**Background**

Farm hygiene contractors disinfect livestock houses and quarantine yards on foot, with knapsack sprayers and masks. They want a battery-driven wheeled robot that patrols the aisles, watches animals with a thermal camera and blows disinfectant mist where it is aimed.

**Goals**

- Carry 32 litres, and spray for an hour on one fill and one charge.
- Deliver at least 350 mL/min, adjustable, as a fine mist thrown 5 m.
- Aim across 120°, and from 5° below level to 40° above. Hold aim without power against a 100 N push on the outlet.
- Drive at 1 m/s. Climb a 10° ramp fully loaded, and stay parked there without power.
- Turn round within a 4.5 m circle. Keep every wheel on the ground with one wheel 25 mm higher than the rest.
- One emergency stop halts driving, aiming and spraying.

**Constraints**

- Passes 900 mm gates; at most 1.4 m long and 1.5 m high in any posture; 75 mm ground clearance.
- At most 130 kg empty. Operators lift no more than 25 kg at once.
- Below 60 V DC, for wet use.
- Wet floors, ammonia, disinfectant and hose washdown.
- Carries the partner's navigation set: laser scanner (109 mm diameter, 80 high, clear 200° view ahead), computer (190 x 160 x 88 mm), satellite antenna (184 mm diameter, 5/8-11 socket) and thermal camera (104 x 58 x 62 mm, M6 socket).
- 50 robots a year, at no more than €12,000 each in parts and labour.
- We are a small machine builder. We and our regional suppliers can mill, turn, cast, forge, mould, print, form and cut sheet, weld, extrude, coat and assemble electronics.

The designer's answer:

**Loads from the brief**

At the limit the robot weighs 130 + 32 = 162 kg, or 1,590 N: about 400 N a wheel, taken as 800 N over bumps. The ramp asks 1,590 x sin 10° x 0.158 m / 2 = 22 N m of each of two driven wheels.

**Decisions**

1. **Turning without scrubbing: steered front, driven rear.** Skid steering needs no linkage. But turning on the spot drags the tyres sideways: 0.7 x 1,590 N x 0.325 m = 362 N m, or 362 / 0.604 x 0.158 = 95 N m of wheel torque a side. That is twice the 46 N m our drives are rated for. A drop arm swings 25° each way and pushes two tie rods. Inward-leaning steering arms turn the inner wheel 30° and the outer 22°, for a circle of about 3.8 m. The 200 W motor gives 0.64 x 50 x 0.9 = 29 N m. Twisting both tyres at standstill takes roughly 795 N x 0.7 x 0.031 m = 17 N m.

2. **Two rear drives in a narrow tub.** Each has a 400 W servo and a 40:1 reducer: 1.27 x 40 x 0.9 = 46 N m, and 75 rpm, or 1.24 m/s. In line, the 145 mm motor alone would overrun the 131 mm available a side, so the reducers are right-angled. Motor brakes of 1.5 N m hold 60 N m at each wheel. Dragging a dead robot on locked rear wheels takes about 0.7 x 795 = 560 N, too much to free someone pinned by it quickly. So the brakes have a hand release: one pull handle on the tail frees both by Bowden cables, and springs back when let go. Each hub runs in two 6205 bearings with centres 27 mm apart. At 800 N the outer one carries 800 x 62.5 / 27 = 1.9 kN. A 6 mm doubler and a cross member stiffen the 3 mm side plates behind this overhang.

3. **Four wheels on uneven concrete: a rocking front axle.** A rigid frame lifts a wheel on the 25 mm ridge. Springs would cure that, but add parts and let the sprayer sway. The axle rocks 3° each way on a lengthwise pin, which covers 604 x tan 3° = 32 mm. The steering drive rides on the axle, so rocking doesn't steer.

4. **Liquid that one person can lift: two tanks.** One 32-litre tank breaks the 25 kg limit. Two of 16 litres weigh about 18 kg each, filled. They stand in welded cradles outside the rack, which sets the 800 mm width. A hundred tanks a year don't repay a blow mould under the cost limit, so they are rotationally moulded in polypropylene, in one piece with the threaded neck.

5. **Mist behind, eyes in front.** A turret at the front would wet the scanner and drive the robot into its own mist. So the turret stands near the tail and faces backward, while the scanner has a front shelf with a level view of about 250°. The turret's axis lies 77 mm ahead of the rear axle, which keeps the length near 1.2 m with the barrel straight back.

6. **Aim that holds itself: worm gears.** Spur gears would need a brake on each axis. A one-start worm of module 1.25 and 16 mm pitch diameter has a lead angle of 4.5° and holds unpowered. Both axes share worm, 40-tooth bronze wheel and bearings.
   - Tilt needs about 4 kg x 9.81 x 0.133 m x sin 47° = 4 N m, and roughly 1 N m for the jet. Its stepper gives 0.56 x 40 x 0.45 = 10 N m.
   - Pan turns about an upright axis, so weight hardly loads it. It has 0.31 x 40 x 0.45 = 5.6 N m.
   - The sweep is under half a turn, so the sprayer's hose and leads loop outside and no slip ring is needed.

7. **Flow set by time, not pressure.** Three 0.5 mm swirl tips pass 3 x 140 = 420 mL/min at 0.5 MPa. Lowering the pressure would coarsen the drops, so a valve pulses instead. A 76 mm ducted fan supplies the air, at an estimated 33 m/s at the muzzle.

8. **Electrics that get hosed down.** A 48 V pack of 52 cells, 13 in series, peaks at 13 x 4.2 = 54.6 V. Battery, servo drivers and contactor sit in a steel tub closed by foam gaskets; the converters and radio sit in a welded box inside the rack. Leads enter by glands, and the brake handle's rod by a lip seal in its own neck. One contact of the stop button drops the main contactor; the other cuts the brakes' supply, so they fall even while the wheels feed the bus downhill.

**How 50 a year are made**

- Tub, cradles and axle: steel, nearly all laser-cut, bent where needed, welded and powder-coated. The axle's pin and bush holes are reamed after welding.
- Rack: sawn 20 x 20 aluminium profile, with laser-cut aluminium plates and braces. It needs no tooling, which serves the cost limit.
- Hubs, housings, pedestal and drum: turned aluminium. Housings and pedestal have both bearing seats in one bore.
- Knuckles, worm block and tilt head: milled aluminium.
- Worms: case-hardened steel, journals ground.
- Rim halves: spun steel. Muzzle: printed nylon, since its three arms inside a tube are awkward to cut.
- Bought: motors, reducers, worm wheels, bearings, tyres, pumps, fan and electronics, except our own board that switches pumps and valve.

**Building and servicing it**

1. Weld and coat the tub and the axle frame separately.
2. Fit rear reducers, hub units and motors. Build up the steering, then pin the axle in.
3. Fit drivers, tail switches and the brake handle with its two cables; close the covers; add rails and wheels.
4. Screw the posts to the base plate and bolt it to the rails. Add computer, shelf arms and control box, then top rails, deck and sensors.
5. Hang the cradles with their pumps; set in the tanks.
6. Build the turret on the bench, bolt it on, and add the sprayer, hose and leads.
7. Lift contactor and battery in on their belly hatches. The battery hatch hangs in keyholes while its screws are loosened, and comes out sideways with the robot on its wheels.

**Check against the brief**

- 32 litres: met, 2 x 16.
- One hour: the fill lasts 32 / 0.42 = 76 min. The charge should last 960 Wh / about 750 W = 1.3 h; to be tested.
- Flow: met, 420 mL/min rated. Fineness and 5 m throw: to be tested.
- Aim: met, 136° across and 10° down to 45° up, 2° inside the stops.
- 100 N push: up to 100 x 0.426 = 43 N m, against an estimated 60 N m at the gears; to be tested.
- Speed: met, 1.24 m/s.
- Ramp: torque met, 22 of 46 N m, and brakes hold 60. Tyre grip on wet concrete: to be tested.
- Turning circle: met, 3.8 m. Raised wheel: met, 32 mm.
- Emergency stop: provided for in the circuit; to be tested.
- Gates: met, 800 mm; about 820 with wheels at full lock and barrel to the side.
- Length and height: met, about 1.2 and 1.3 m at worst.
- Clearance: met, 85 mm under the kingpins.
- Empty mass: estimated 115 kg, though it could reach 130, the limit itself; to be weighed. If it comes out over, the tub's 3 mm steel must get thinner.
- Lifting: met, about 18 kg. Voltage: met at the pack, 54.6 V of 60. Not shown for what the wheels feed back downhill with the contactor open: the servo drivers need a cut-out below 60 V, or the bus a brake resistor.
- Navigation set: met, all carried; scanner view about 250°.
- Washdown and chemicals: to be tested. The navigation computer stands outside the sealed spaces and relies on its own case. The pumps and valve hang in the open, the fan sits behind an open grille and the turret's motors behind a 0.5 mm gap. Makers must confirm that all of these stand hosing, or they need sealed versions.
- €12,000: not costed; parts and labour must be priced before release. Profile, laser-cut sheet, rotational moulding and shared turret gears serve it.

**Weak spots**

- The pull on the brake handle, and the push that then moves a dead robot, are to be tested. On the 10° ramp a full robot runs off with up to 1,590 x sin 10° = 276 N until the handle is let go. A plate beside it must call for chocks first; it isn't in the model yet.
- Someone pinned at the tail may cover the brake handle. Then only a strap through the pivot plates is left, against the 560 N of the locked wheels. This stays open: a second release handle must be added at the nose.
- The worm gears have no slip clutch, so a harder knock reaches the teeth. Backing into a gatepost at 1.24 m/s brings 162 x 1.24² / 2 = 125 J. At 60 N m, or 150 N on the muzzle, that would take 0.8 m to stop. So each axis needs a clutch that slips between 43 and 60 N m; it isn't in the model yet.
- The tilt ears sit on 13 mm squares with 0.02 mm play a side, and may need fitting by hand.

design.py (build123d, millimetres) builds the pieces and their assembly, and ends with product, the parts list, where each made piece names the folder of its shop programs. Its other words: bodies: what moves as one, the first standing still; joins: how the copies of a body hold; joints: a tree, each at 0 in the pose drawn; stops: copies that meet at the end of a range; loops: pins that close a linkage; couples: gears, screws, belts and cables; rolls: how it runs on the floor; cables: drawn only; order: each copy with the way it comes from, and how far; show: about six seconds of the product at work; along: threaded on before the wire is fixed; carries: the load of its use; yearly: how many are made in a year; spec: the ratings, loads, sizes and flows of such a product; drives: what moves each axis; tools: tool points with their payload. Part 1 of 5:

FILE: design.py
"""Patrol and disinfection spraying robot: Ackermann chassis, profile rack, two tanks, pan-tilt mist cannon.

x points to the tail, y to the robot's right, z up. Sizes across the robot are given from its middle.
"""
import math
from collections import defaultdict
from contextlib import contextmanager
from functools import cache

from build123d import *


# ---- Running gear
WHEELBASE, TYRE_D, TYRE_W = 650, 316, 125
FRONT_X, REAR_X, AXLE_Z = -WHEELBASE / 2, WHEELBASE / 2, TYRE_D / 2
RIM_SEAT_D, RIM_D, RIM_HALF_W, RIM_T, RIM_BEND = 152.4, 176, 50, 2, 4  # six-inch bead seat
SIPES, SIPE_W, SIPE_DEPTH, BEAD_GRIP = 42, 2.5, 3, 1.5
HUB_Y = 228  # the hub units are measured outward from here
BEARING_SEATS, WHEEL_BEARING = (4, 31), (25, 52, 15)  # 6205
HOUSING_D, HOUSING_END, HOUSING_BORE, FLANGE_D, FLANGE_T, HOUSING_PCD = 66, 56, 44, 106, 8, 90
CLIP_Z, SEAL_Z, HUB_FLANGE, HUB_END, HUB_SPIGOT, WHEEL_PCD = 46, 49, (58, 72), 78, 50, 80
AXLE_D, AXLE_END, AXLE_TAIL, AXLE_KEY, AXLE_KEYS_Z = 20, 101, -135, (6, 25), (62, -117)  # keys DIN 6885
CAP_D, CAP_Z, HUB_PLATE_R, HUB_PLATE_T, HUB_PLATE_PCD = 116, (89, 106, 113), 54, 3, 28
FINE_THREAD = (16, 1.5)
DOUBLER, CROSS_X, CROSS_Z = (110, 6), (270, 375), 203  # doublers and a cross member take the rear wheels' overhang
DRIVE_RATIO, DRIVE_BOX = 40, (80, 125)  # the reducer's square and length

# ---- Steering
KINGPIN_Y, KINGPIN_D, KING_SPIGOT, KING_HEAD, BUSH_D, BUSH_FLANGE = 208, 16, 13, (24, 10), 22, 2
KING_PLAY, KING_HEAD_GAP, TOMMY_D = 0.8, 0.5, 4.5  # the weight lies on the upper bush, so the play is under the lower one
KNUCKLE, ARM_T, BEAM_T, BEAM_W = (84, 40, 80), 10, 10, 56
ARM_Z = AXLE_Z + KNUCKLE[2] / 2
ARM_TOP = ARM_Z + ARM_T
LOWER_BEAM_Z, UPPER_BEAM_Z = AXLE_Z - KNUCKLE[2] / 2 - BUSH_FLANGE - KING_PLAY - BEAM_T, ARM_TOP + BUSH_FLANGE
ARM_L, ARM_LEAN, DROP_SPREAD, DROP_T = 76, 24, 14, 20
ARM_SCREWS = [(-32, 10), (32, 10)]
ROD_END_L, BALL_W, BALL_Z = 36, 12, ARM_TOP + 1.6
ROD_CENTRES = KINGPIN_Y - ARM_LEAN - DROP_SPREAD
STEER_RANGE, STEER_RATIO, STEER_BOX, STEER_BOLTS, STEER_SHAFT = 25, 50, (60, 100), 70, 14
ROCK, PIVOT_Z, PIVOT_TUBE, PIVOT_PLATE_H, CHEEK_T, CHEEK_Y = 3, 138, (34, 90), 50, 5, 120  # the axle rocks so many degrees each way, and so follows a 30 mm step
PIVOT_X = PIVOT_TUBE[1] / 2 + BUSH_FLANGE + KING_PLAY / 2

# ---- Tub and covers
TUB_Y, TUB_T, FLOOR_Z, BODY_TOP, COVER_T = 134, 3, 100, 340, 1.5
TUB_TOP, TUB_IN = BODY_TOP - COVER_T, TUB_Y - TUB_T
NOSE_X, TAIL_X, CHIN_Z, CHIN_X, HATCH_Y = -495, 460, 252, -400, 84
BULKHEAD_X, BULKHEAD_GLAND, NOSE_FOOT, LEDGE_W = -152, (70, 225), 165, 25  # the axle's bay is open below; the bay behind the bulkhead is sealed
GASKET_T, GASKET_FITTED = 3, 2  # closed-cell foam under every cover of the electrics
SEAM_Y, SHOULDER_Y, SHOULDER_SLOPE = 104, 132, 26
CREASE, NOSE_Y, SKIRT_TAIL = ((421, 215), (100, 242)), 146, (458, 211)
SKIRT_X = (-96, -10, 255)
WING = (137, 25, 79, (219, 298, 334))  # root, angle, length, heights of its corners
TOP_SCREWS = [(x, s * 94) for x in (-478, -320, -140, -25, 90, 210, 330, 445) for s in (-1, 1)]
COVER_SCREWS, SKIRT_SCREWS = [(-478, 118), (445, 118)], [(x, 114) for x in (-50, 98, 240)]
TIE_WINDOW, AXLE_ROOM = (FRONT_X + 104, 188, 240), 4  # the window's rear edge, sill and top
WING_SCREWS, WING_GAPS, TAB = (64, 42), (2.3, 2.9), (24, 20, 4)  # how far out on the wing the shoulder's and the undercut's screw lie, and how far the wing's edge stays from each
BELLY_Y, BELLY_SCREW_Y, BELLY_LAP, BATTERY_BAY, DRIVE_BAY = 97, 112, (14, 27), (-132, 122), (164, 436)  # the floor's two openings
BATTERY, BATTERY_X, BATTERY_PLAY, STRAP_W, STRAP_FOOT, KEYHOLE = (180, 180, 76), -8, 0.8, 60, 25, (11, 10)  # low enough to come out under the belly
PAD, PAD_FITTED = (160, 56, 6), 4  # foam between battery and strap
DRIVER, DRIVER_SPOTS = (140, 80, 35), [(-50, -1, 235), (-50, 1, 235), (110, 1, 245)]
STOP_AT, ISOLATOR_AT, CHARGE_AT, PANEL_HOLE = (-95, 172), (37, 232), (-50, 265), 22.3
BRAKE_HANDLE_AT, BRAKE_HANDLE_DEPTH = (95, 222), 42  # high enough for its cables to run straight over the cross member
FUSE_BOX, FUSE_BOX_AT = (80, 36, 40), (55, 295)  # it opens to the outside
CONTACTOR_AT, PRECHARGE_AT, HARNESS_AT = (405, 41), (405, -42), [(112, y) for y in (-48, -16, 16, 48)]

# ---- Rack
BAR, SLOT, CORE = 20, (6.2, 1.8, 11, 6.1), 4.2  # 20 x 20 profile; slot: mouth, lip, room, depth
RAIL_Y, RAIL_X, RAIL_SCREWS = 115, (-400, 388), (-300, -130, 120, 300)
BASE_Z, BASE_T, BASE_X = BODY_TOP + BAR, 4, (-362, 425)
POST_Y, POSTS_X, POST_Z, POST_TOP = 140, (-350, -165, 180, 350), BASE_Z + BASE_T, 605
RACK_Y, TOP_RAIL_X, UPPER_RAIL_X, SHELF_X = POST_Y + BAR / 2, (-380, 360), (-340, 340), (-510, -360)
DECK_Z, DECK_T, PLATE_T, TURRET_PLATE_T = POST_TOP + BAR, 2, 3, 8
UPPER_Z = DECK_Z + DECK_T
PLATE_Z = UPPER_Z + BAR
TOP_PLATE_X, TURRET_PLATE_X = (-330, 153), (156, 332)
TOP_PLATE_NUTS, TURRET_PLATE_NUTS, SHELF_NUTS = (-315, 135), (318,), (-495, -400)
BRACE = [(205, 624), (236, 624), (329, 548), (360, 548), (360, 522), (334, 522), (334, 422), (360, 422), (360, 394), (334, 394), (333, 374), (247, 475), (205, 588)]
BRACE_WINDOWS = [[(222, 597), (258, 577), (244, 522)], [(276, 568), (317, 533), (317, 418), (261, 486)]]
BRACE_SCREWS = [(218, POST_TOP + BAR / 2), (POSTS_X[3], 535), (POSTS_X[3], 408)]
SHELF_BRACE = [(-506, 604), (-340, 604), (-340, 392), (-378, 392), (-506, 582)]
SHELF_BRACE_WINDOWS = [[(-484, 581), (-390, 581), (-442, 522)], [(-428, 506), (-380, 560), (-380, 434)]]
SHELF_BRACE_SLOT = ((-486, 568), (-456, 525), 4)
SHELF_BRACE_SCREWS = [(-490, POST_TOP - BAR / 2), (-385, POST_TOP - BAR / 2), (POSTS_X[0], 470), (POSTS_X[0], 425)]
END_BRACE_Z, END_BRACE_SCREWS = 465, (585, 480)
LIDAR_X, LIDAR, ANTENNA_X, ANTENNA, ANTENNA_POST_H = -458, (109, 80), -235, (184, 32), 32
AIR_SENSOR_AT, DRIVING_CAMERA_X, DECK_OPENING = (-110, -70), -396, (-318, 100, -108, 108)
HOSE_HOLE_AT, LEAD_HOLES, HOSE_SLOT_W, GROMMET, SMALL_GROMMET = (125, 25), [(-170, y) for y in (-18, 0, 18)], 16, (36, 26), (9, 6.2)  # grommets: hole and bore
COMPUTER, COMPUTER_X = (190, 160, 88), 277
COMPUTER_SCREWS, COMPUTER_FOOT = [(x, y) for x in (-68, 68) for y in (-90, 90)], (18, 3)

# ---- Control box
BOX_X, BOX_Y, BOX_Z, BOX_TOP, BOX_T, LIP_Z, LID_Z = (-325, 150), 108, POST_Z + 15, 585, 2, 434, 418
BOX_MOUNTS = [(x, y) for x in (-290, 72) for y in (-82, 82)]
LID_WINDOW, LID_LAP = (-300, 82, -92, 92), (16, 14)
LID_HATCH_SCREWS = [(x, y) for x in range(-289, 72, 90) for y in (-99, 99)] + [(-308, 0), (90, 0)]
UNITS = {"Converter 24 V": ((130, 80, 45), [(-215, -50)]), "Radio router": ((110, 70, 30), [(-215, 50)]), "Converter 12 V": ((64, 56, 24), [(-85, 60)]),
         "Blower driver": ((70, 46, 28), [(28, -60)]), "Stepper driver": ((70, 46, 24), [(28, 0), (28, 60)]), "Fuse block": ((86, 28, 24), [(-82, 13)])}
EAR = 7  # from a unit's end to its screw
BOARD, BOARD_AT, STANDOFF_H = (110, 80, 1.6), (-76, -45), 8
BOARD_HOLES = [(x, y) for x in (-50, 50) for y in (-35, 35)]
FRONT_GLANDS, REAR_GLANDS = [(-50, 520), (0, 520), (50, 520), (0, 552)], [(y, 520) for y in (-66, -22, 22, 66)] + [(y, 552) for y in (-66, -22, 66)]
SIDE_GLANDS, SIDE_GLAND_Z = [(-132, -1), (-45, -1), (-25, 1)], 402

# ---- Tanks and cradles
TANK_X, TANK_Y, TANK_Z, TANK_DEPTH, TANK_WALL, TANK_EDGE, TANK_DRAFT = -22, 325, 264, 144, 3, 18, 1.5
TANK_SIDE = [(132, 7, 30), (163, 45, 40), (176, 125, 45), (145, 168, 30), (146, 250, 60), (134, 362, 40), (153, 412, 30), (98, 464, 45)]  # half width, height, radius
TANK_FIELD, FIELD_STEP = [(116, 0, 30), (141, 60, 60), (113, 425, 40), (84, 470, 30)], 7  # the middle stands proud of the flanks, all round
NECK_THREAD, NECK_FOOT, NECK_TOP, NECK_BORE, TANK_CAP, CAP_RIBS = (100, 3), TANK_FIELD[-1][1], 507, 74, (126, 30), (18, 8, 2)  # ribs: count, and the flutes' radius and depth
STRAINER_RIM, CAP_GASKET, CAP_SEAT = (81, 1.8), (82, 101.8, GASKET_T), 22
PANEL, PANEL_Z, FLUTES, FLUTE_Z = (154, 172, 108), 333, (-88, 0, 88), (48, 262)
OUTLET_X, OUTLET_Z, OUTLET_BOSS, OUTLET_D, KEY_BAR = 112, 462, 38, 24, 10
SPIGOT_D, SPIGOT_SQUEEZE, OUTLET_LIP, DIP_L = 18, 0.5, 2, 450  # the suction head in its grommet
CRADLE_X, CRADLE_T, CRADLE_IN, CRADLE_OUT, BACK_T, BACK_Z = (-187, 200), 2, 247, 400, 3, 385
CRADLE_Z, CRADLE_NOSE, CRADLE_TAIL, CRADLE_FLOOR_X = TANK_Z - CRADLE_T, (434, 539), 353, (-128, 165)
WHEEL_ARCH_Z, STOP_BLOCK, STOP_BLOCK_Z, STOP_SCREW_X = 300, (73, 50, 25), 448, 170  # the block keeps the tank from tipping back
TRUSS_WINDOWS = [[(-136, 492), (13, 413), (-21, 338), (-136, 432)], [(36, 402), (152, 342), (150, 286), (54, 286), (-1, 327)]]
BACK_SCREWS = [(-140, POST_TOP + BAR / 2), (160, POST_TOP + BAR / 2), (POSTS_X[1], 400), (POSTS_X[2], 400)]
PUMP_AT, PUMP_FEET, VALVE_AT, VALVE_FEET = (30, 490), [(x, y) for x in (-36, 36) for y in (-22, 22)], (-98, 446), [(-27, 0), (27, 0)]
DELIVERY_AT = (VALVE_AT[0], 550)

# ---- Turret
TURRET_X, PAN, TILT, PAN_STOP, TILT_STOPS = 248, -34, 13, 70, (-12, 47)  # the controller keeps about 2 degrees inside the stops
FOOT_Z, FOOT_D, FOOT_T, FOOT_PCD, COLUMN_D = PLATE_Z + TURRET_PLATE_T, 150, 10, 130, 104
FLARE_Z, PEDESTAL_TOP, BASE_FLOOR, BAND_TOP, DRUM_D, DRUM_WALL = 717, 731, 735, 771, 184, 3
DRUM_Z, DRUM_EDGE, DRUM_TOP, CROWN_D, ROOF_T, TILT_Z = BAND_TOP + 1, 843, 858, 122, 8, 888
MODULE, TEETH, WORM_D, WHEEL_W, WHEEL_D, WHEEL_HUB, BACKLASH = 1.25, 40, 16, 12, 53.5, (28, 24), 0.16
LEAD, CENTRES = math.pi * MODULE, (MODULE * TEETH + WORM_D) / 2
SHAFT_D, TURRET_BEARING, SPACER_L, TURRET_KEY = 17, (17, 35, 10), 18, (5, 20)  # 6003
BASE_SPIGOT, BASE_PCD, PAN_LEAD_AT = 4, 124, (33, -10)  # the base is centred in the bearings' bore
PAN_SEATS = [PEDESTAL_TOP - BASE_SPIGOT - TURRET_BEARING[2] - k * (TURRET_BEARING[2] + SPACER_L) for k in (1, 0)]
PAN_WHEEL_Z, DRUM_FLOOR_Z, DRUM_FLOOR_T, SPINDLE_PCD = PEDESTAL_TOP - BASE_SPIGOT + SPACER_L + WHEEL_HUB[1] / 2, 780, 8, 38
WORM_THREAD, WORM_SEAT, WORM_BEARING, WORM_SOCKET = 10, 15.5, (10, 22, 6), (-27, -14)  # along the worm from its middle; 7900
WORM_NUT, WORM_MOUTH, WORM_NUT_END, WORM_NUT_KEY, WORM_RELIEF = (24, 1), 30, 35.5, 12, 17
STEPPER, STEPPER_HOLES, STEPPER_LENGTHS, PILOT_D, MOTOR_SINK, M4_SINK = 42, 31, (38, 60), 22.1, 6.8, 9.1  # NEMA 17; countersinks for ISO 10642
BLOCK_W, BLOCK_FOOT, BLOCK_FIXINGS, BLOCK_SCREWS, BLOCK_DOWELS = 30, 22, -6, (-19, 24), (-10, 15)
READER, READER_PCD, ROTOR_D = (29, 50, 6), 42, 28  # the ring encoders
PAN_PIN, TILT_PIN, BLOCK_PIN, TILT_PIN_R, TILT_SLOT_W = (8, 50), (5, 16), (4, 10), 22.5, 6  # dowels ISO 2338
LIP_GAP, LIP_H, DRUM_SKIRT_T, BASE_WALL = 0.5, 6, 1.5, 3.7  # the base's lip stands inside the drum's skirt and keeps spray out
HEAD_Y, HEAD_R, HEAD_BACK, HEAD_BORE = 30, 33, -52, 55
HEAD_SCREWS = [(x, s * y) for x, y in ((-36, 25), (27, 22)) for s in (-1, 1)]
TILT_CAP, TILT_CAP_SCREW_Y, TILT_SEAT_Y, EAR_Y, EAR_T, EAR_R, EAR_TOP_X, SQUARE = (58, 18, 56), 24, 30, 58, 6, 24, 42, 13
EAR_SCREWS = [(-28, 46), (28, 46)]

# ---- Sprayer, measured from the tilt axis along the barrel
BARREL_Z, CASE_X, CASE_H, CASE_Y, BULGE_Y, BULGE_H = 133, (-98, 86), 160, 66, 78, 92
CHANNEL_T, CHANNEL_H, SHELL_T, END_T, END_FLANGE = 3, 32, 1.5, 2, 24
CASE_Z = BARREL_Z - CASE_H / 2
SHELL_SCREWS, END_SCREW = [(x, z) for x in (-76, 44) for z in (-58, 58)], (14, 40)
COLLAR_D, COLLAR_T, COLLAR_PCD, DUCT, DUCT_PCD, HOSE_X = 160, 8, 140, (104, 76, 22), 93, 73
BARREL_D, BARREL_WALL, MUZZLE_WALL, SOCKET_L, SEAM_X, MUZZLE_X, NOZZLE_X = 84, 3, 2, 56, 283, 405, 390
BARREL_X = CASE_X[1] + COLLAR_T
NOZZLE_D, NOZZLE_THREAD, HUB_X = 36, (20, 1.5), (334, 360)
NOZZLE_HEX, NOZZLE_SHANK, NOZZLE_LAND, NOZZLE_RING = (24, 8), 12, 22, (18, 2)
TIPS, TIP_PCD, TIP_ORIFICE, TIP_RECESS = 3, 12, 0.5, (24, 5)  # three swirl tips give 420 mL/min at 0.5 MPa, in drops of about 60 microns
CAMERA, CAMERA_X, POST_X, POST_H = (104, 58, 62), -20, -10, 55

COARSE = {3: 0.5, 4: 0.7, 5: 0.8, 6: 1, 8: 1.25, 10: 1.5, 12: 1.75}
CLEAR = {3: 3.4, 4: 4.5, 5: 5.5, 6: 6.6, 8: 9, 10: 11}
CLINCH = {3: 4.2, 4: 5.4, 5: 6.4}  # holes for self-clinching nuts
K_FIT = 0.003  # on the radius of a k5 bearing seat
X, Y, Z = Vector(1, 0, 0), Vector(0, 1, 0), Vector(0, 0, 1)
ADD, CUT = Mode.ADD, Mode.SUBTRACT
ON_BASE = (Align.CENTER, Align.CENTER, Align.MIN)
SIDES = (-1, 1)


# ================================================================ Features

def outline(points, radius=0):
    """A flat face through the points; a third number, or else radius, rounds that corner."""
    corners, edges, joints = [Vector(*p[:2]) for p in points], [], []
    for k, p in enumerate(points):
        r, b = p[2] if len(p) > 2 else radius, corners[k]
        u, v = (corners[k - 1] - b).normalized(), (corners[(k + 1) % len(points)] - b).normalized()
        half = math.acos(max(-1, min(1, u.dot(v)))) / 2
        back = r / math.tan(half)
        joints.append((b + u * back, b + (u + v).normalized() * (r / math.sin(half) - r) if back > 1e-6 else None, b + v * back))
    for (a, middle, b), following in zip(joints, joints[1:] + joints[:1]):
        if middle is not None:
            edges.append(Edge.make_three_point_arc(a, middle, b))
        if (following[0] - b).length > 1e-6:
            edges.append(Edge.make_line(b, following[0]))
    face = Face(Wire(edges))
    return face if face.normal_at().Z > 0 else -face


def rectangle(x0, x1, y0, y1, radius=0):
    return outline([(x0, y0), (x1, y0), (x1, y1), (x0, y1)], radius)


def both_sides(half):
    """A half outline and its image across the first axis."""
    return [*half, *[(p[0], -p[1], *p[2:]) for p in reversed(half) if p[1]]]


def offset_corners(points, by):
    """Each corner of a closed polygon moved to the left by so much, and whether the polygon turns left there."""
    moved = []
    for k, p in enumerate(points):
        a, b, c = (Vector(*q[:2]) for q in (points[k - 1], p, points[(k + 1) % len(points)]))
        u, v = (b - a).normalized(), (c - b).normalized()
        q = b + Z.cross(u + v) * (by / (1 + u.dot(v)))
        moved.append((q.X, q.Y, u.cross(v).Z > 0))
    return moved


def strip(points, t, r):
    """The section of bent sheet that lies to the left of a line through the points; r is the inner radius."""
    ahead = lambda a, b: (2 * b[0] - a[0], 2 * b[1] - a[1])
    left = offset_corners([ahead(points[1], points[0]), *points, ahead(points[-2], points[-1]), (1e4, 2e4)], t)[1:-2]
    radius = lambda k, outer: (r + t * outer) * (0 < k < len(points) - 1)
    return outline([*[(*p, radius(k, q[2])) for k, (p, q) in enumerate(zip(points, left))], *[(*q[:2], radius(k, not q[2])) for k, q in enumerate(left)][::-1]])


def prism(plane, face, amount, mode=ADD):
    extrude(plane * face, amount=amount, dir=plane.z_dir, mode=mode)


def folded(t, r, *panels):
    """Sheet folded from flat panels. Their corners run anticlockwise seen from the side drawn; where two share an edge there is a bend."""
    panels = [[Vector(p) for p in panel] for panel in panels]
    rims = [list(zip(p, p[1:] + p[:1])) for p in panels]
    normals = [sum((a.cross(b) for a, b in rim), Vector()).normalized() for rim in rims]
    faces, bends = [Face(Wire.make_polygon(p)) for p in panels], []
    for i, j in ((i, j) for j in range(len(panels)) for i in range(j)):
        for (a, b), (c, d) in ((e, f) for e in rims[i] for f in rims[j]):
            u = (b - a).normalized()
            if max((p - a).cross(u).length for p in (c, d)) < 1e-4 and min((b - a).dot(u), (c - a).dot(u)) - max(0, (d - a).dot(u)) > 1:
                angle = math.atan2(normals[i].cross(normals[j]).dot(u), normals[i].dot(normals[j]))
                radius = r + t if angle > 0 else r
                roots = [(k, way, a + way * radius * math.tan(abs(angle) / 2)) for k, way in ((i, normals[i].cross(u)), (j, u.cross(normals[j])))]
                for k, way, root in roots:
                    faces[k] = faces[k].split(Plane(root, z_dir=way)).face()
                bends.append((u, angle, radius, roots))
    solids = [Solid.extrude(face, n * -t) for face, n in zip(faces, normals)]
    for u, angle, radius, roots in bends:
        spans = [[(Vector(v) - root).dot(u) for v in faces[k].vertices() if abs((Vector(v) - root).dot(way)) < 1e-4] for k, way, root in roots]
        n, root = normals[roots[0][0]], roots[0][2]
        a, b = root + u * max(map(min, spans)), root + u * min(map(max, spans))
        solids.append(Solid.revolve(Face(Wire.make_polygon([a, b, b - n * t, a - n * t])), abs(math.degrees(angle)), Axis(a - n * math.copysign(radius, angle), u * math.copysign(1, angle))))
    add(solids[0].fuse(*solids[1:], tol=1e-4).clean())


def turned(points, mode=ADD, plane=Plane.XY):
    """Revolves (radius, z) points about the plane's normal; a third number is a chamfer, or a radius if negative."""
    corners = []
    for k, p in enumerate(points):
        if len(p) > 2 and p[2] > 0:
            b = Vector(*p[:2])
            corners += [tuple(b + (Vector(*q[:2]) - b).normalized() * p[2])[:2] for q in (points[k - 1], points[(k + 1) % len(points)])]
        else:
            corners.append((*p[:2], -p[2] if len(p) > 2 else 0))
    revolve(plane * (Plane.XZ * outline(corners)), Axis(plane.origin, plane.z_dir), mode=mode)


def rods(points, way, d, length, mode=ADD):
    with Locations(*[Plane(p, z_dir=way) for p in points]):
        Cylinder(d / 2, length, align=ON_BASE, mode=mode)


def drill(points, way, d, depth):
    rods(points, way, d, depth, CUT)


def blind(points, way, d, depth):
    """Drilled holes that end in the drill's point."""
    for p in points:
        turned([(0, 0), (d / 2, 0), (d / 2, depth), (0, depth + 0.3 * d)], CUT, Plane(p, z_dir=way))


def countersunk(points, way, d, mouth, depth):
    for p in points:
        turned([(0, 0), (mouth / 2, 0), (d / 2, (mouth - d) / 2), (d / 2, depth), (0, depth)], CUT, Plane(p, z_dir=way))


def tap(points, way, d, depth, pitch=None):
    """Blind threads, drilled three pitches deeper."""
    pitch = pitch or COARSE[d]
    blind(points, way, d - pitch, depth + 3 * pitch)
    drill(points, way, d, depth)


def block(x, y, z, radius=0, mode=ADD):
    prism(Plane.XY.offset(z[0]), rectangle(*x, *y, radius), z[1] - z[0], mode)


def about(size, middle=0):
    return middle - size / 2, middle + size / 2


def circle(pcd, count, z=0, start=45):
    return [(pcd / 2 * math.cos(a), pcd / 2 * math.sin(a), z) for a in (math.radians(start + 360 * k / count) for k in range(count))]


def square(side, z=0):
    return [(x, y, z) for x in about(side) for y in about(side)]


def at_z(points, z):
    return [(x, y, z) for x, y in points]


def at_y(points, y):
    return [(x, y, z) for x, z in points]


def at_x(points, x):
    return [(x, y, z) for y, z in points]


def pairs(xs, y):
    return [(x, s * y) for x in xs for s in SIDES]


def key_seat(key, z, shaft_d):
    """A parallel key's round-ended seat on the +x side of a shaft along z."""
    with BuildSketch() as seat:
        SlotOverall(key[1], key[0], rotation=90)
    prism(Plane((shaft_d / 2 - key_depth(key[0]), 0, z), x_dir=Y, z_dir=X), seat.sketch, key[0], CUT)


def key_depth(width):
    return width / 2 + 0.5


def keyway_top(width, bore):
    return bore / 2 + width - key_depth(width) + 0.3


def keyway(width, bore, z):
    block((0, keyway_top(width, bore)), about(width), z, mode=CUT)


def ring(bore, outside, length, edge=0.3):
    with BuildPart() as p:
        turned([(bore / 2, 0, edge), (outside / 2, 0, edge), (outside / 2, length, edge), (bore / 2, length, edge)])
    return p.part


# ================================================================ Tub and covers

def driver_screws(x, z):
    return [(x + dx, z) for dx in about(DRIVER[0] - 24)]


STRAP_SCREWS = [(BATTERY_X + s * (BATTERY[0] / 2 + 19), y) for s in SIDES for y in (-16, 16)]
SWITCHGEAR_SCREWS = [(x, y + s * 34) for x, y in (CONTACTOR_AT, PRECHARGE_AT) for s in SIDES]
FLANGE_NUTS = [(x, RAIL_Y) for x in RAIL_SCREWS] + COVER_SCREWS + [q for q in TOP_SCREWS if q[1] > 0]
FUSE_BOX_SCREWS = [(FUSE_BOX_AT[0] + a, FUSE_BOX_AT[1] + b) for a in about(FUSE_BOX[0] + 16) for b in about(FUSE_BOX[1] - 8)]
STEER_FACE = UPPER_BEAM_Z + BEAM_T
ROCK_STOP_Z = PIVOT_Z + (STEER_FACE - PIVOT_Z + TUB_Y * math.sin(math.radians(ROCK))) / math.cos(math.radians(ROCK))


def belly_screws(bay):
    return pairs((bay[0] + 15, sum(bay) / 2, bay[1] - 15), BELLY_SCREW_Y)


def side_plate(side):
    """The left side plate, with the holes of the drivers on the given side."""
    end, y = TAIL_X - TUB_T, -TUB_Y
    with BuildPart() as p:
        folded(TUB_T, TUB_T, at_y([(NOSE_X, TUB_TOP), (NOSE_X, CHIN_Z), (CHIN_X, FLOOR_Z), (end, FLOOR_Z), (end, TUB_TOP)], y),
               at_z([(NOSE_X, y), (end, y), (end, -HATCH_Y), (NOSE_X, -HATCH_Y)], TUB_TOP))
        (a, b), (rear, sill, top) = about(BEAM_W + 2 * AXLE_ROOM, FRONT_X), TIE_WINDOW
        notch = [(a, FLOOR_Z - 1, 0), (b, FLOOR_Z - 1, 0), (b, sill), (rear, sill), (rear, top), (b + 8, top), (b + 2, ROCK_STOP_Z), (a, ROCK_STOP_Z, 3)]
        prism(Plane.XZ.offset(TUB_IN), outline(notch, 6), TUB_T, CUT)  # the upper beam stops on its top edge
        drill([(REAR_X, y, AXLE_Z)], Y, HUB_SPIGOT + 0.2, TUB_T)
        drill([(REAR_X + a, y, AXLE_Z + b) for a, b, _ in circle(HOUSING_PCD, 4)], Y, CLEAR[6], TUB_T)
        drill(at_y([q for x, s, z in DRIVER_SPOTS if s == side for q in driver_screws(x, z)], y), Y, CLEAR[4], TUB_T)
        drill(at_y(SKIRT_SCREWS, y), Y, CLINCH[5], TUB_T)
        drill([(x, -u, TUB_TOP) for x, u in FLANGE_NUTS], -Z, CLINCH[5], TUB_T)
    return p.part


def make_side_plate_left():
    return side_plate(-1)


def make_side_plate_right():
    return mirror(side_plate(1), Plane.XZ)


def make_floor_pan():
    """The sealed bay's floor, bent up into its bulkhead."""
    a, b, y, top = BULKHEAD_X, TAIL_X - TUB_T, TUB_IN, TUB_TOP - TUB_T
    with BuildPart() as p:
        folded(TUB_T, TUB_T, at_z([(a, -y), (a, y), (b, y), (b, -y)], FLOOR_Z), at_x([(y, FLOOR_Z), (-y, FLOOR_Z), (-y, top - 2), (2 - y, top), (y - 2, top), (y, top - 2)], a))
        for bay in (BATTERY_BAY, DRIVE_BAY):
            block(bay, about(2 * BELLY_Y), (FLOOR_Z, FLOOR_Z + TUB_T), 10, CUT)
            drill(at_z(belly_screws(bay), FLOOR_Z), Z, CLINCH[5], TUB_T)
        drill([(a, *BULKHEAD_GLAND)], X, 16.3, TUB_T)
    return p.part


def make_nose_plate():
    foot = CHIN_X + (NOSE_X - CHIN_X) * (NOSE_FOOT - FLOOR_Z) / (CHIN_Z - FLOOR_Z)
    with BuildPart() as p:
        prism(Plane.XZ.offset(-TUB_IN), strip([(NOSE_X, TUB_TOP - 2 * TUB_T), (NOSE_X, CHIN_Z), (foot, NOSE_FOOT)], TUB_T, TUB_T), 2 * TUB_IN)
    return p.part


def make_ledge():
    """Joins the side plates' flanges, so that the top gasket has a seat all round."""
    with BuildPart() as p:
        block((0, LEDGE_W), about(2 * HATCH_Y), (0, TUB_T))
    return p.part


def make_cross_member():
    a, b = CROSS_X
    with BuildPart() as p:
        prism(Plane.XZ.offset(-TUB_IN), strip([(b, FLOOR_Z + TUB_T), (b, CROSS_Z), (a, CROSS_Z)], TUB_T, TUB_T), 2 * TUB_IN)
    return p.part


def make_doubler():
    side, t = DOUBLER
    with BuildPart() as p:
        block(about(side), about(side), (0, t), 10)
        drill([(0, 0, 0)], Z, HUB_SPIGOT + 0.2, t)
        drill(circle(HOUSING_PCD, 4), Z, CLEAR[6], t)
    return p.part


def make_cover_tab():
    l, w, t = TAB
    with BuildPart() as p:
        block(about(l), about(w), (-t, 0), 2)
        drill([(0, 0, 0)], -Z, 4, t)
    return p.part


def belly_plate(bay, t):
    """A hatch or its gasket. The battery's hangs in keyholes on its loosened screws until it is slid back."""
    (along, across), (eye, slide) = BELLY_LAP, KEYHOLE
    block((bay[0] - along, bay[1] + along), about(2 * (BELLY_Y + across)), (0, t), 10)
    drill(at_z(belly_screws(bay), 0), Z, CLEAR[5], t)
    for x, y in belly_screws(bay) * (bay == BATTERY_BAY):
        drill([(x - slide, y, 0)], Z, eye, t)
        block((x - slide, x), about(CLEAR[5], y), (0, t), mode=CUT)


def belly_hatch(bay, studs, d):
    """Screwed under an opening in the floor; what stands on its studs comes out with it."""
    with BuildPart() as p:
        belly_plate(bay, TUB_T)
        drill(at_z(studs, 0), Z, d, TUB_T)
    return p.part


def belly_gasket(bay):
    with BuildPart() as p:
        belly_plate(bay, GASKET_T)
        block(bay, about(2 * BELLY_Y), (0, GASKET_T), 10, CUT)
    return p.part


def make_battery_hatch():
    return belly_hatch(BATTERY_BAY, STRAP_SCREWS, 6)


def make_drive_hatch():
    return belly_hatch(DRIVE_BAY, SWITCHGEAR_SCREWS, 4)


def make_battery_gasket():
    return belly_gasket(BATTERY_BAY)


def make_drive_gasket():
    return belly_gasket(DRIVE_BAY)


def make_tail_plate():
    root, angle, length, (low, tip, high) = WING
    point = (TAIL_X - length * math.sin(math.radians(angle)), root + length * math.cos(math.radians(angle)))
    half = [(TUB_Y, FLOOR_Z), (TUB_Y, low - 6), (root, low), (root, high), (SHOULDER_Y - 2, TUB_TOP)]
    wing = lambda s: [(TAIL_X, s * root, high), (TAIL_X, s * root, low), (point[0], s * point[1], tip - 1), (point[0], s * point[1], tip + 1)][::s]
    with BuildPart() as p:
        folded(TUB_T, TUB_T, at_x(half + [(-y, z) for y, z in reversed(half)], TAIL_X), wing(1), wing(-1))
        drill(at_x([STOP_AT, ISOLATOR_AT, CHARGE_AT, BRAKE_HANDLE_AT], TAIL_X), -X, PANEL_HOLE, TUB_T)
        prism(Plane.YZ.offset(TAIL_X), rectangle(*about(FUSE_BOX[0] + 1, FUSE_BOX_AT[0]), *about(FUSE_BOX[1] + 1, FUSE_BOX_AT[1]), 3), -TUB_T, CUT)
        drill(at_x(FUSE_BOX_SCREWS, TAIL_X), -X, CLINCH[4], TUB_T)
    return p.part


def axle_beam(middle):
    with BuildPart() as p:
        half = [(16, KINGPIN_Y + 16, 15), (16, KINGPIN_Y - 36, 20), (BEAM_W / 2, TUB_Y + 12, 20)] + middle
        prism(Plane.XY, outline(half + [(x, -y, r) for x, y, r in half[::-1]] + [(-x, -y, r) for x, y, r in half] + [(-x, y, r) for x, y, r in half[::-1]]), BEAM_T)
        drill([(0, s * KINGPIN_Y, 0) for s in SIDES], Z, KINGPIN_D if middle else KING_SPIGOT, BEAM_T)
        drill([(0, 0, 0)], Z, 40.3 if middle else 18, BEAM_T)
        if middle:
            drill(square(STEER_BOLTS), Z, 5, BEAM_T)
    return p.part


def make_lower_beam():
    return axle_beam([])


def make_upper_beam():
    return axle_beam([(BEAM_W / 2, 70, 10), (44, 46, 10)])


def make_axle_cheek():
    """One of two webs between the beams; the drop arm swings in the notch."""
    low, high, notch = LOWER_BEAM_Z + BEAM_T, UPPER_BEAM_Z, ARM_TOP - DROP_T - 6
    half = [(CHEEK_Y, low, 0), (CHEEK_Y, high, 0), (46, high, 0), (46, notch, 8)]
    with BuildPart() as p:
        prism(Plane.YZ, outline(half + [(-y, z, r) for y, z, r in reversed(half)]), CHEEK_T)
        drill([(0, 0, PIVOT_Z)], X, PIVOT_TUBE[0] + 0.1, CHEEK_T)
        for s in SIDES:
            prism(Plane.YZ, outline([(s * 36, low + 14), (s * (CHEEK_Y - 16), low + 14), (s * (CHEEK_Y - 16), high - 18), (s * 70, high - 28)], 8), CHEEK_T, CUT)
    return p.part


def make_pivot_tube():
    """Along x. The cross hole drains it, and is the way to the drop arm's screw."""
    d, length = PIVOT_TUBE
    with BuildPart() as p:
        rods([(-length / 2, 0, 0)], X, d, length)
        drill([(-length / 2, 0, 0)], X, BUSH_D, length)
        drill([(0, 0, -d / 2)], Z, 12, d)
    return p.part


def pivot_plate(bore):
    """Spans the tub; its slots take a strap for lifting or towing."""
    with BuildPart() as p:
        prism(Plane.YZ, rectangle(-TUB_IN, TUB_IN, *about(PIVOT_PLATE_H)), BEAM_T)
        drill([(0, 0, 0)], X, bore, BEAM_T)
        for s in SIDES:
            prism(Plane.YZ, rectangle(*about(70, s * 78), *about(22), 10), BEAM_T, CUT)
    return p.part


def make_front_pivot_plate():
    return pivot_plate(KINGPIN_D)


def make_rear_pivot_plate():
    return pivot_plate(KING_SPIGOT)


def make_battery_tray():
    y = BATTERY[1] / 2 + BATTERY_PLAY + CRADLE_T
    with BuildPart() as p:
        prism(Plane.YZ.offset(-BATTERY[0] / 2 + 5), strip([(-y, 30), (-y, 0), (y, 0), (y, 30)], CRADLE_T, CRADLE_T), BATTERY[0] - 10)
    return p.part


def make_battery_strap():
    x, top = BATTERY[0] / 2 + BATTERY_PLAY + CRADLE_T, BATTERY[2] + CRADLE_T + PAD_FITTED
    with BuildPart() as p:
        prism(Plane.XZ.offset(-STRAP_W / 2), strip([(-x - STRAP_FOOT, 0), (-x + 2, 0), (-x + 2, top), (x - 2, top), (x - 2, 0), (x + STRAP_FOOT, 0)], CRADLE_T, CRADLE_T), STRAP_W)
        drill([(a - BATTERY_X, b, 0) for a, b in STRAP_SCREWS], Z, CLEAR[6], CRADLE_T)
    return p.part


def make_top_cover():
    with BuildPart() as p:
        prism(Plane.XY, rectangle(NOSE_X, TAIL_X, -SEAM_Y + 0.5, SEAM_Y - 0.5, 1.5), COVER_T)
        drill(at_z(TOP_SCREWS, 0), Z, CLEAR[5], COVER_T)
        drill(at_z(HARNESS_AT, 0), Z, 16.3, COVER_T)
    return p.part


def make_top_gasket():
    with BuildPart() as p:
        prism(Plane.XY, rectangle(NOSE_X, TAIL_X, -SEAM_Y + 0.5, SEAM_Y - 0.5, 1.5), GASKET_T)
        block((NOSE_X, BULKHEAD_X), about(2 * HATCH_Y), (0, GASKET_T), mode=CUT)
        block((BULKHEAD_X + LEDGE_W, TAIL_X - TUB_T - LEDGE_W), about(2 * HATCH_Y), (0, GASKET_T), 4, CUT)
        drill(at_z(TOP_SCREWS, 0), Z, CLEAR[5], GASKET_T)
    return p.part


def shoulder(x, u):
    return Vector(x, -u, BODY_TOP - (u - SHOULDER_Y) * math.tan(math.radians(SHOULDER_SLOPE)))


SKIN_Y = TUB_Y + COVER_T
CREASE_ENDS, SKIRT_END = [shoulder(*q) for q in CREASE], Vector(SKIRT_TAIL[0], -SKIN_Y, SKIRT_TAIL[1])
UNDERCUT = (CREASE_ENDS[1] - CREASE_ENDS[0]).cross(SKIRT_END - CREASE_ENDS[0]).normalized()


def under(x, u):
    a, n = CREASE_ENDS[0], UNDERCUT
    return Vector(x, -u, a.Z - (n.X * (x - a.X) + n.Y * (-u - a.Y)) / n.Z)


def wing_seats(side):
    """Where the cover is screwed to the tabs on the tail's wing: planes on its inner face, with z outward and x along the wing."""
    root, angle = WING[0], math.radians(WING[1])
    along, inward, seats = Vector(-math.sin(angle), math.cos(angle)), Vector(-math.cos(angle), -math.sin(angle)), []
    across = lambda v: Vector(v.X, -side * v.Y, v.Z)
    for panel, length, gap in zip((shoulder, under), WING_SCREWS, WING_GAPS):
        a, b, c = (panel(q.X, q.Y) for q in (Vector(TAIL_X, root) + inward * (TUB_T + k) + along * (length + j) for k, j in ((0, 0), (0, 1), (1, 0))))
        out, wing = (b - a).cross(c - a).normalized(), Vector(inward.X, -inward.Y)
        out *= math.copysign(1, -out.Y)
        away = out.cross(b - a).normalized()
        away *= math.copysign(1, away.dot(wing))
        reach = TAB[1] / 2 + (COVER_T + gap) * out.dot(wing) / away.dot(wing)
        seats.append(Plane(across(a - out * COVER_T + away * reach), x_dir=across(b - a), z_dir=across(out)))
    return seats


def make_side_cover_left():
    """Flange, sloping shoulder, undercut and skirt. Its slots let it slide out from under the rail."""
    (a, b), c, skin = CREASE_ENDS, SKIRT_END, SKIN_Y
    tip, fore, aft = SKIRT_X
    arch = [under(aft, skin + 8), under(REAR_X - 40, skin + 30), under(REAR_X + 40, skin + 30), under(REAR_X + 62, skin)]  # clears the axle housing
    with BuildPart() as p:
        folded(COVER_T, COVER_T, at_z([(NOSE_X, -SHOULDER_Y), (TAIL_X, -SHOULDER_Y), (TAIL_X, -SEAM_Y), (NOSE_X, -SEAM_Y)], BODY_TOP),
               [shoulder(TAIL_X, SHOULDER_Y), shoulder(NOSE_X, SHOULDER_Y), shoulder(NOSE_X, NOSE_Y), b, a],
               [a, b, under(fore, skin), under(aft, skin), *arch, c],
               [under(aft, skin), under(fore, skin), (tip, -skin, FLOOR_Z), (aft, -skin, FLOOR_Z)])
        drill(at_z([(x, -RAIL_Y) for x in RAIL_SCREWS] + [(x, -u) for x, u in COVER_SCREWS], BODY_TOP), -Z, CLEAR[5], COVER_T)
        for x in RAIL_SCREWS:
            block(about(CLEAR[5], x), (-RAIL_Y, -SEAM_Y), (TUB_TOP, BODY_TOP), mode=CUT)
        drill(at_y(SKIRT_SCREWS, -skin), Y, CLEAR[5], COVER_T)
        for seat in wing_seats(-1):
            drill([seat.origin], seat.z_dir, CLEAR[4], COVER_T)
    return p.part


def make_side_cover_right():
    return mirror(make_side_cover_left(), Plane.XZ)


# ================================================================ Hub units and wheels

def hub_housing(start, pilot):
    """Two 6205 seats in one bore, a DIN 472 groove and the lip seal's seat."""
    seat, bore, r = WHEEL_BEARING[1] / 2, HOUSING_BORE / 2, HOUSING_D / 2
    foot = [(bore, start - pilot, 0.5), (HUB_SPIGOT / 2 - 0.03, start - pilot, 0.5), (HUB_SPIGOT / 2 - 0.03, start)]
    with BuildPart() as p:
        turned([*foot, (FLANGE_D / 2, start, 0.5), (FLANGE_D / 2, start + FLANGE_T, 0.5), (r, start + FLANGE_T, -2), (r, HOUSING_END, 1), (seat, HOUSING_END, 0.8),
                (seat, CLIP_Z + 2.15), (27.5, CLIP_Z + 2.15), (27.5, CLIP_Z), (seat, CLIP_Z), (seat, BEARING_SEATS[0]), (bore, BEARING_SEATS[0])])
        drill(circle(HOUSING_PCD, 4, start), Z, CLEAR[6], FLANGE_T)
    return p.part


def make_front_housing():
    return hub_housing(0, 3)


REAR_FLANGE = TUB_Y + DOUBLER[1] - HUB_Y


def make_rear_housing():
    return hub_housing(REAR_FLANGE, DOUBLER[1] + TUB_T - 0.5)


def axle(inboard, keys):
    journal, seat, thread, shoulder = WHEEL_BEARING[0] / 2 + K_FIT, AXLE_D / 2 - 0.01, FINE_THREAD[0] / 2, HUB_END - 0.5
    with BuildPart() as p:
        turned([*inboard, (15.5, BEARING_SEATS[0], 0.5), (journal, BEARING_SEATS[0]), (journal, CLIP_Z - 0.5, 0.8), (seat, CLIP_Z - 0.5), (seat, shoulder, 0.5),
                (6.9, shoulder), (6.9, shoulder + 3), (thread, shoulder + 3), (thread, AXLE_END, 1), (0, AXLE_END)])
        for z in keys:
            key_seat(AXLE_KEY, z, AXLE_D)
    return p.part


def make_front_axle():
    return axle([(0, -1), (15.5, -1, 0.5)], AXLE_KEYS_Z[:1])


def make_rear_axle():
    r = AXLE_D / 2 - 0.01
    return axle([(0, AXLE_TAIL), (r, AXLE_TAIL, 1), (r, -85), (12.5, -80), (12.5, -4, -1), (15.5, -4, 0.5)], AXLE_KEYS_Z)


WHEEL_SPACER_L = BEARING_SEATS[1] - BEARING_SEATS[0] - WHEEL_BEARING[2]


def make_inner_wheel_spacer():
    return ring(WHEEL_BEARING[0] + 0.2, 32, WHEEL_SPACER_L)


def make_outer_wheel_spacer():
    return ring(HOUSING_BORE + 1, WHEEL_BEARING[1] - 0.2, WHEEL_SPACER_L)


def make_wheel_hub():
    low, high = HUB_FLANGE
    with BuildPart() as p:
        turned([(AXLE_D / 2, CLIP_Z, 0.5), (16, CLIP_Z, 0.8), (16, low), (52, low, 0.5), (52, high, 0.5), (HUB_SPIGOT / 2 - 0.1, high), (HUB_SPIGOT / 2 - 0.1, HUB_END, 0.8), (AXLE_D / 2, HUB_END, 0.5)])
        keyway(AXLE_KEY[0], AXLE_D, (CLIP_Z, HUB_END))
        drill(circle(WHEEL_PCD, 4, low), Z, 10, high - low)
    return p.part


RIM_LINE = [(HUB_SPIGOT / 2, 0), (62, 0), (RIM_SEAT_D / 2, 14), (RIM_SEAT_D / 2, RIM_HALF_W - 7), (RIM_D / 2, RIM_HALF_W - 2)]


def make_rim_half():
    with BuildPart() as p:
        revolve(Plane.XZ * strip(RIM_LINE, RIM_T, RIM_BEND), Axis.Z)
        drill(circle(WHEEL_PCD, 4), Z, CLEAR[10], RIM_T)
    return p.part


def make_hub_cap():
    low, under, top = CAP_Z
    with BuildPart() as p:
        turned([(0, low), (20, low, 0.5), (20, under, -3), (CAP_D / 2, under, 0.5), (CAP_D / 2, top, 4), (0, top)])
        tap([(0, 0, low)], Z, FINE_THREAD[0], 13, FINE_THREAD[1])
        tap(circle(HUB_PLATE_PCD, 3, top, 60), -Z, 4, 9)
    return p.part


def make_hub_plate():
    inner = []
    for a in (0, 120, 240):
        side = [(HUB_PLATE_R - 12, 0, 1.5), *[(*tuple(Vector(r, w).rotate(Axis.Z, 60))[:2], k) for r, w, k in ((HUB_PLATE_R / 2 - 6, -5.5, 1), (8.5, -5.5, 5), (8.5, 5.5, 5), (HUB_PLATE_R / 2 - 6, 5.5, 1))]]
        inner += [(*tuple(Vector(x, y).rotate(Axis.Z, a))[:2], k) for x, y, k in side]
    with BuildPart() as p:
        prism(Plane.XY, outline([q[:2] for q in circle(2 * HUB_PLATE_R, 3, start=0)], 3), HUB_PLATE_T)
        prism(Plane.XY, outline(inner), HUB_PLATE_T, CUT)
        drill(circle(HUB_PLATE_PCD, 3, 0, 60), Z, CLEAR[4], HUB_PLATE_T)
    return p.part


def make_tyre():
    r, w, seat = TYRE_D / 2, TYRE_W / 2, RIM_SEAT_D / 2 - BEAD_GRIP
    crown, shoulder, wall, bead = (r, 0), (r - 7, 38), (r - 30, w - 1.5), (RIM_D / 2 + 1, RIM_HALF_W)
    with BuildPart() as p:
        with BuildSketch(Plane.XZ):
            with BuildLine():
                flip = lambda q: (q[0], -q[1])
                ThreePointArc(flip(shoulder), crown, shoulder)
                for f in (flip, tuple):
                    ThreePointArc(f(shoulder), f((r - 15.6, 52.5)), f(wall))
                    ThreePointArc(f(wall), f((r - 50, w - 1)), f(bead))
                    Polyline(f(bead), f((RIM_D / 2 + 1, RIM_HALF_W - 1.8)), f((RIM_SEAT_D / 2 + 3.5, RIM_HALF_W - 5.6)), f((seat, RIM_HALF_W - 11)))
                Line((seat, RIM_HALF_W - 11), (seat, 11 - RIM_HALF_W))
            make_face()
        revolve(axis=Axis.Z)
        d, grooves = SIPE_DEPTH, []
        short = [(r + 3, 28), (r - 3.5 - d, 28), (r - 9 - d, 41), (r - 16 - d, 51), (r - 30, w - 1 - d), (r - 32, w + 3), (r + 3, w + 3)]
        long = [(r + 3, -8), (r - d, -8), (r - 1.3 - d, 16), *short[1:]]
        for s in SIDES:
            for k in range(SIPES):
                blade = Solid.extrude(Plane.XZ * outline([(a, s * (b - 36)) for a, b in (short if (k + (s > 0)) % 3 else long)]), Y * SIPE_W)
                grooves.append(Rot(0, 0, 360 * (k + (s > 0) / 2) / SIPES) * Pos(0, 0, 36 * s) * Rot(14 * s, 0, 0) * blade)
        add(grooves, mode=CUT)
    return p.part


# ================================================================ Steering

def make_knuckle():
    """The kingpin is the z axis, the wheel lies toward -y."""
    w, d, h = KNUCKLE
    with BuildPart() as p:
        prism(Plane.XY.offset(-h / 2), outline([(-w / 2, -d / 2, 2), (w / 2, -d / 2, 2), (w / 2, d / 2, 6), (-w / 2, d / 2, 6)]), h)
        drill([(0, 0, h / 2)], -Z, BUSH_D, h)
        drill([(0, -d / 2, 0)], Y, HUB_SPIGOT, 3.5)
        tap([(a, -d / 2, b) for a, b, _ in circle(HOUSING_PCD, 4)], Y, 6, 14)
        tap(at_z(ARM_SCREWS, h / 2), -Z, 6, 14)
    return p.part


def make_steering_arm():
    with BuildPart() as p:
        prism(Plane.XY, outline([(-42, -18, 6), (36, -18, 20), (ARM_L + 16, ARM_LEAN - 10, 10), (ARM_L + 10, ARM_LEAN + 16, 10), (30, 20, 20), (-42, 20, 6)]), ARM_T)
        drill([(0, 0, 0)], Z, BUSH_D + 0.4, ARM_T)
        drill(at_z(ARM_SCREWS, 0), Z, CLEAR[6], ARM_T)
        drill([(ARM_L, ARM_LEAN, 0)], Z, 8, ARM_T)
    return p.part


def make_kingpin_bush():
    with BuildPart() as p:
        turned([(KINGPIN_D / 2 + 0.02, -24, 0.4), (BUSH_D / 2 + 0.025, -24, 0.6), (BUSH_D / 2 + 0.025, 0), (14, 0), (14, BUSH_FLANGE, 0.3), (KINGPIN_D / 2 + 0.02, BUSH_FLANGE, 0.4)])
    return p.part


KINGPIN_L = UPPER_BEAM_Z + BEAM_T + KING_HEAD_GAP - LOWER_BEAM_Z

def make_kingpin():
    """Its nut draws the shoulder onto the lower beam, so that the beams aren't pulled together."""
    r, spigot, (head, high), low = KINGPIN_D / 2 - 0.02, KING_SPIGOT / 2 - 0.02, KING_HEAD, -KINGPIN_L
    with BuildPart() as p:
        turned([(0, low - 20), (6, low - 20, 1.2), (6, low - 2), (4.7, low - 2), (4.7, low + 1), (spigot, low + 1, 0.2), (spigot, low + BEAM_T), (r, low + BEAM_T, 0.3),
                (r, 0), (head / 2, 0), (head / 2, high, 1), (0, high)])
        drill([(head / 2, 0, high / 2)], -X, TOMMY_D, head)
    return p.part


def make_drop_arm():
    with BuildPart() as p:
        prism(Plane.XY, outline(both_sides([(-18, 16, 15), (ARM_L + 13, DROP_SPREAD + 14, 12)])), DROP_T)
        drill([(0, 0, 0)], Z, STEER_SHAFT, DROP_T)
        keyway(5, STEER_SHAFT, (0, DROP_T))
        drill(at_z(pairs([ARM_L], DROP_SPREAD), 0), Z, 8, DROP_T)
    return p.part


TIE_ROD_L, TIE_ROD_D, TIE_ROD_THREAD = ROD_CENTRES - 2 * ROD_END_L + 24, 12, 22


def make_tie_rod():
    h, t = TIE_ROD_L / 2, TIE_ROD_THREAD
    half = [(0, h), (4, h, 0.8), (4, h - t), (3.1, h - t), (3.1, h - t - 2.5), (TIE_ROD_D / 2, h - t - 2.5, 1)]
    with BuildPart() as p:
        turned(both_sides(half))
        drill([(TIE_ROD_D / 2, 0, 0)], -X, TOMMY_D, TIE_ROD_D)
    return p.part


def make_shaft_washer():
    return ring(CLEAR[5], 28, 3)


# ================================================================ Rack

def profile_outline():
    mouth, lip, room, depth = SLOT
    h = BAR / 2
    side = [(h, -h + 1), (h, -mouth / 2), (h - lip, -mouth / 2), (h - lip, -room / 2), (h - 3.4, -room / 2), (h - depth, -2.8)]
    return [tuple(Vector(q).rotate(Axis.Z, a))[:2] for a in (0, 90, 180, 270) for q in both_sides(side)]


def profile_bar(span, holes=()):
    """A length of profile along x, with upright holes through it."""
    with BuildPart() as p:
        prism(Plane.YZ.offset(span[0]), outline(profile_outline()), span[1] - span[0])
        drill([(span[0], 0, 0)], X, CORE, span[1] - span[0])
        if holes:
            drill([(x, 0, BAR / 2) for x in holes], -Z, CLEAR[5], BAR)
    return p.part


def make_chassis_rail():
    return profile_bar(RAIL_X, RAIL_SCREWS)


def make_top_rail():
    return profile_bar(TOP_RAIL_X, POSTS_X)


def make_upper_rail():
    return profile_bar(UPPER_RAIL_X, TOP_PLATE_NUTS + TURRET_PLATE_NUTS + POSTS_X[1:3])


def make_shelf_rail():
    return profile_bar(SHELF_X)


def make_post():
    bar = profile_bar((0, POST_TOP - POST_Z))
    with BuildPart() as p:
        add(bar)
        drill([(0, 0, 0)], X, 5, 16)
        drill([(POST_TOP - POST_Z, 0, 0)], -X, 5, 16)
    return p.part


def make_base_plate():
    a, b, c, d = POSTS_X
    edge = RAIL_Y + BAR / 2
    half = [(BASE_X[0], RACK_Y), (a + 14, RACK_Y), (a + 24, edge), (b - 24, edge), (b - 14, RACK_Y), (c + 14, RACK_Y), (c + 24, edge), (d - 24, edge), (d - 14, RACK_Y), (d + 12, RACK_Y),
            (d + 16, edge - BAR), (BASE_X[1], edge - BAR, 8)]
    with BuildPart() as p:
        prism(Plane.XY, outline(both_sides(half), 3), BASE_T)
        drill(at_z(pairs(RAIL_SCREWS, RAIL_Y) + pairs(POSTS_X, POST_Y) + BOX_MOUNTS, 0), Z, CLEAR[5], BASE_T)
        drill([(COMPUTER_X + x, y, 0) for x, y in COMPUTER_SCREWS], Z, CLINCH[5], BASE_T)
        drill(at_z(HARNESS_AT, 0), Z, 26, BASE_T)
    return p.part


def make_deck():
    with BuildPart() as p:
        prism(Plane.XY, rectangle(TOP_RAIL_X[0], TOP_RAIL_X[1] + PLATE_T, -RACK_Y, RACK_Y, 3), DECK_T)
        drill(at_z(pairs(POSTS_X + TOP_PLATE_NUTS + TURRET_PLATE_NUTS, POST_Y), 0), Z, CLEAR[5], DECK_T)
        drill([(*HOSE_HOLE_AT, 0)], Z, GROMMET[0], DECK_T)
        prism(Plane.XY, rectangle(*DECK_OPENING, 12), DECK_T, CUT)  # the way to the control box's hatch
        drill([(TURRET_X, 0, 0)], Z, 80, DECK_T)
    return p.part


def make_top_plate():
    with BuildPart() as p:
        prism(Plane.XY, rectangle(*TOP_PLATE_X, -RACK_Y, RACK_Y, 4), PLATE_T)
        drill(at_z(pairs(TOP_PLATE_NUTS + POSTS_X[1:2], POST_Y), 0), Z, CLEAR[5], PLATE_T)
        drill([(ANTENNA_X, 0, 0)], Z, CLEAR[8], PLATE_T)
        drill([(*AIR_SENSOR_AT, 0)], Z, CLEAR[6], PLATE_T)
        drill([(*HOSE_HOLE_AT, 0)], Z, GROMMET[0], PLATE_T)
        drill(at_z(LEAD_HOLES, 0), Z, SMALL_GROMMET[0], PLATE_T)
        block((HOSE_HOLE_AT[0], TOP_PLATE_X[1]), about(HOSE_SLOT_W, HOSE_HOLE_AT[1]), (0, PLATE_T), mode=CUT)  # it comes off without undoing the hose
    return p.part


def make_turret_plate():
    with BuildPart() as p:
        prism(Plane.XY, rectangle(*TURRET_PLATE_X, -RACK_Y, RACK_Y, 5), TURRET_PLATE_T)
        drill(at_z(pairs(TURRET_PLATE_NUTS + POSTS_X[2:3], POST_Y), 0), Z, CLEAR[5], TURRET_PLATE_T)
        drill([(TURRET_X + x, y, 0) for x, y, _ in circle(FOOT_PCD, 4, start=0)], Z, CLEAR[8], TURRET_PLATE_T)
        drill([(TURRET_X, 0, 0)], Z, 84, TURRET_PLATE_T)
    return p.part


LIDAR_PINS = [(0, -44), (0, 44)]
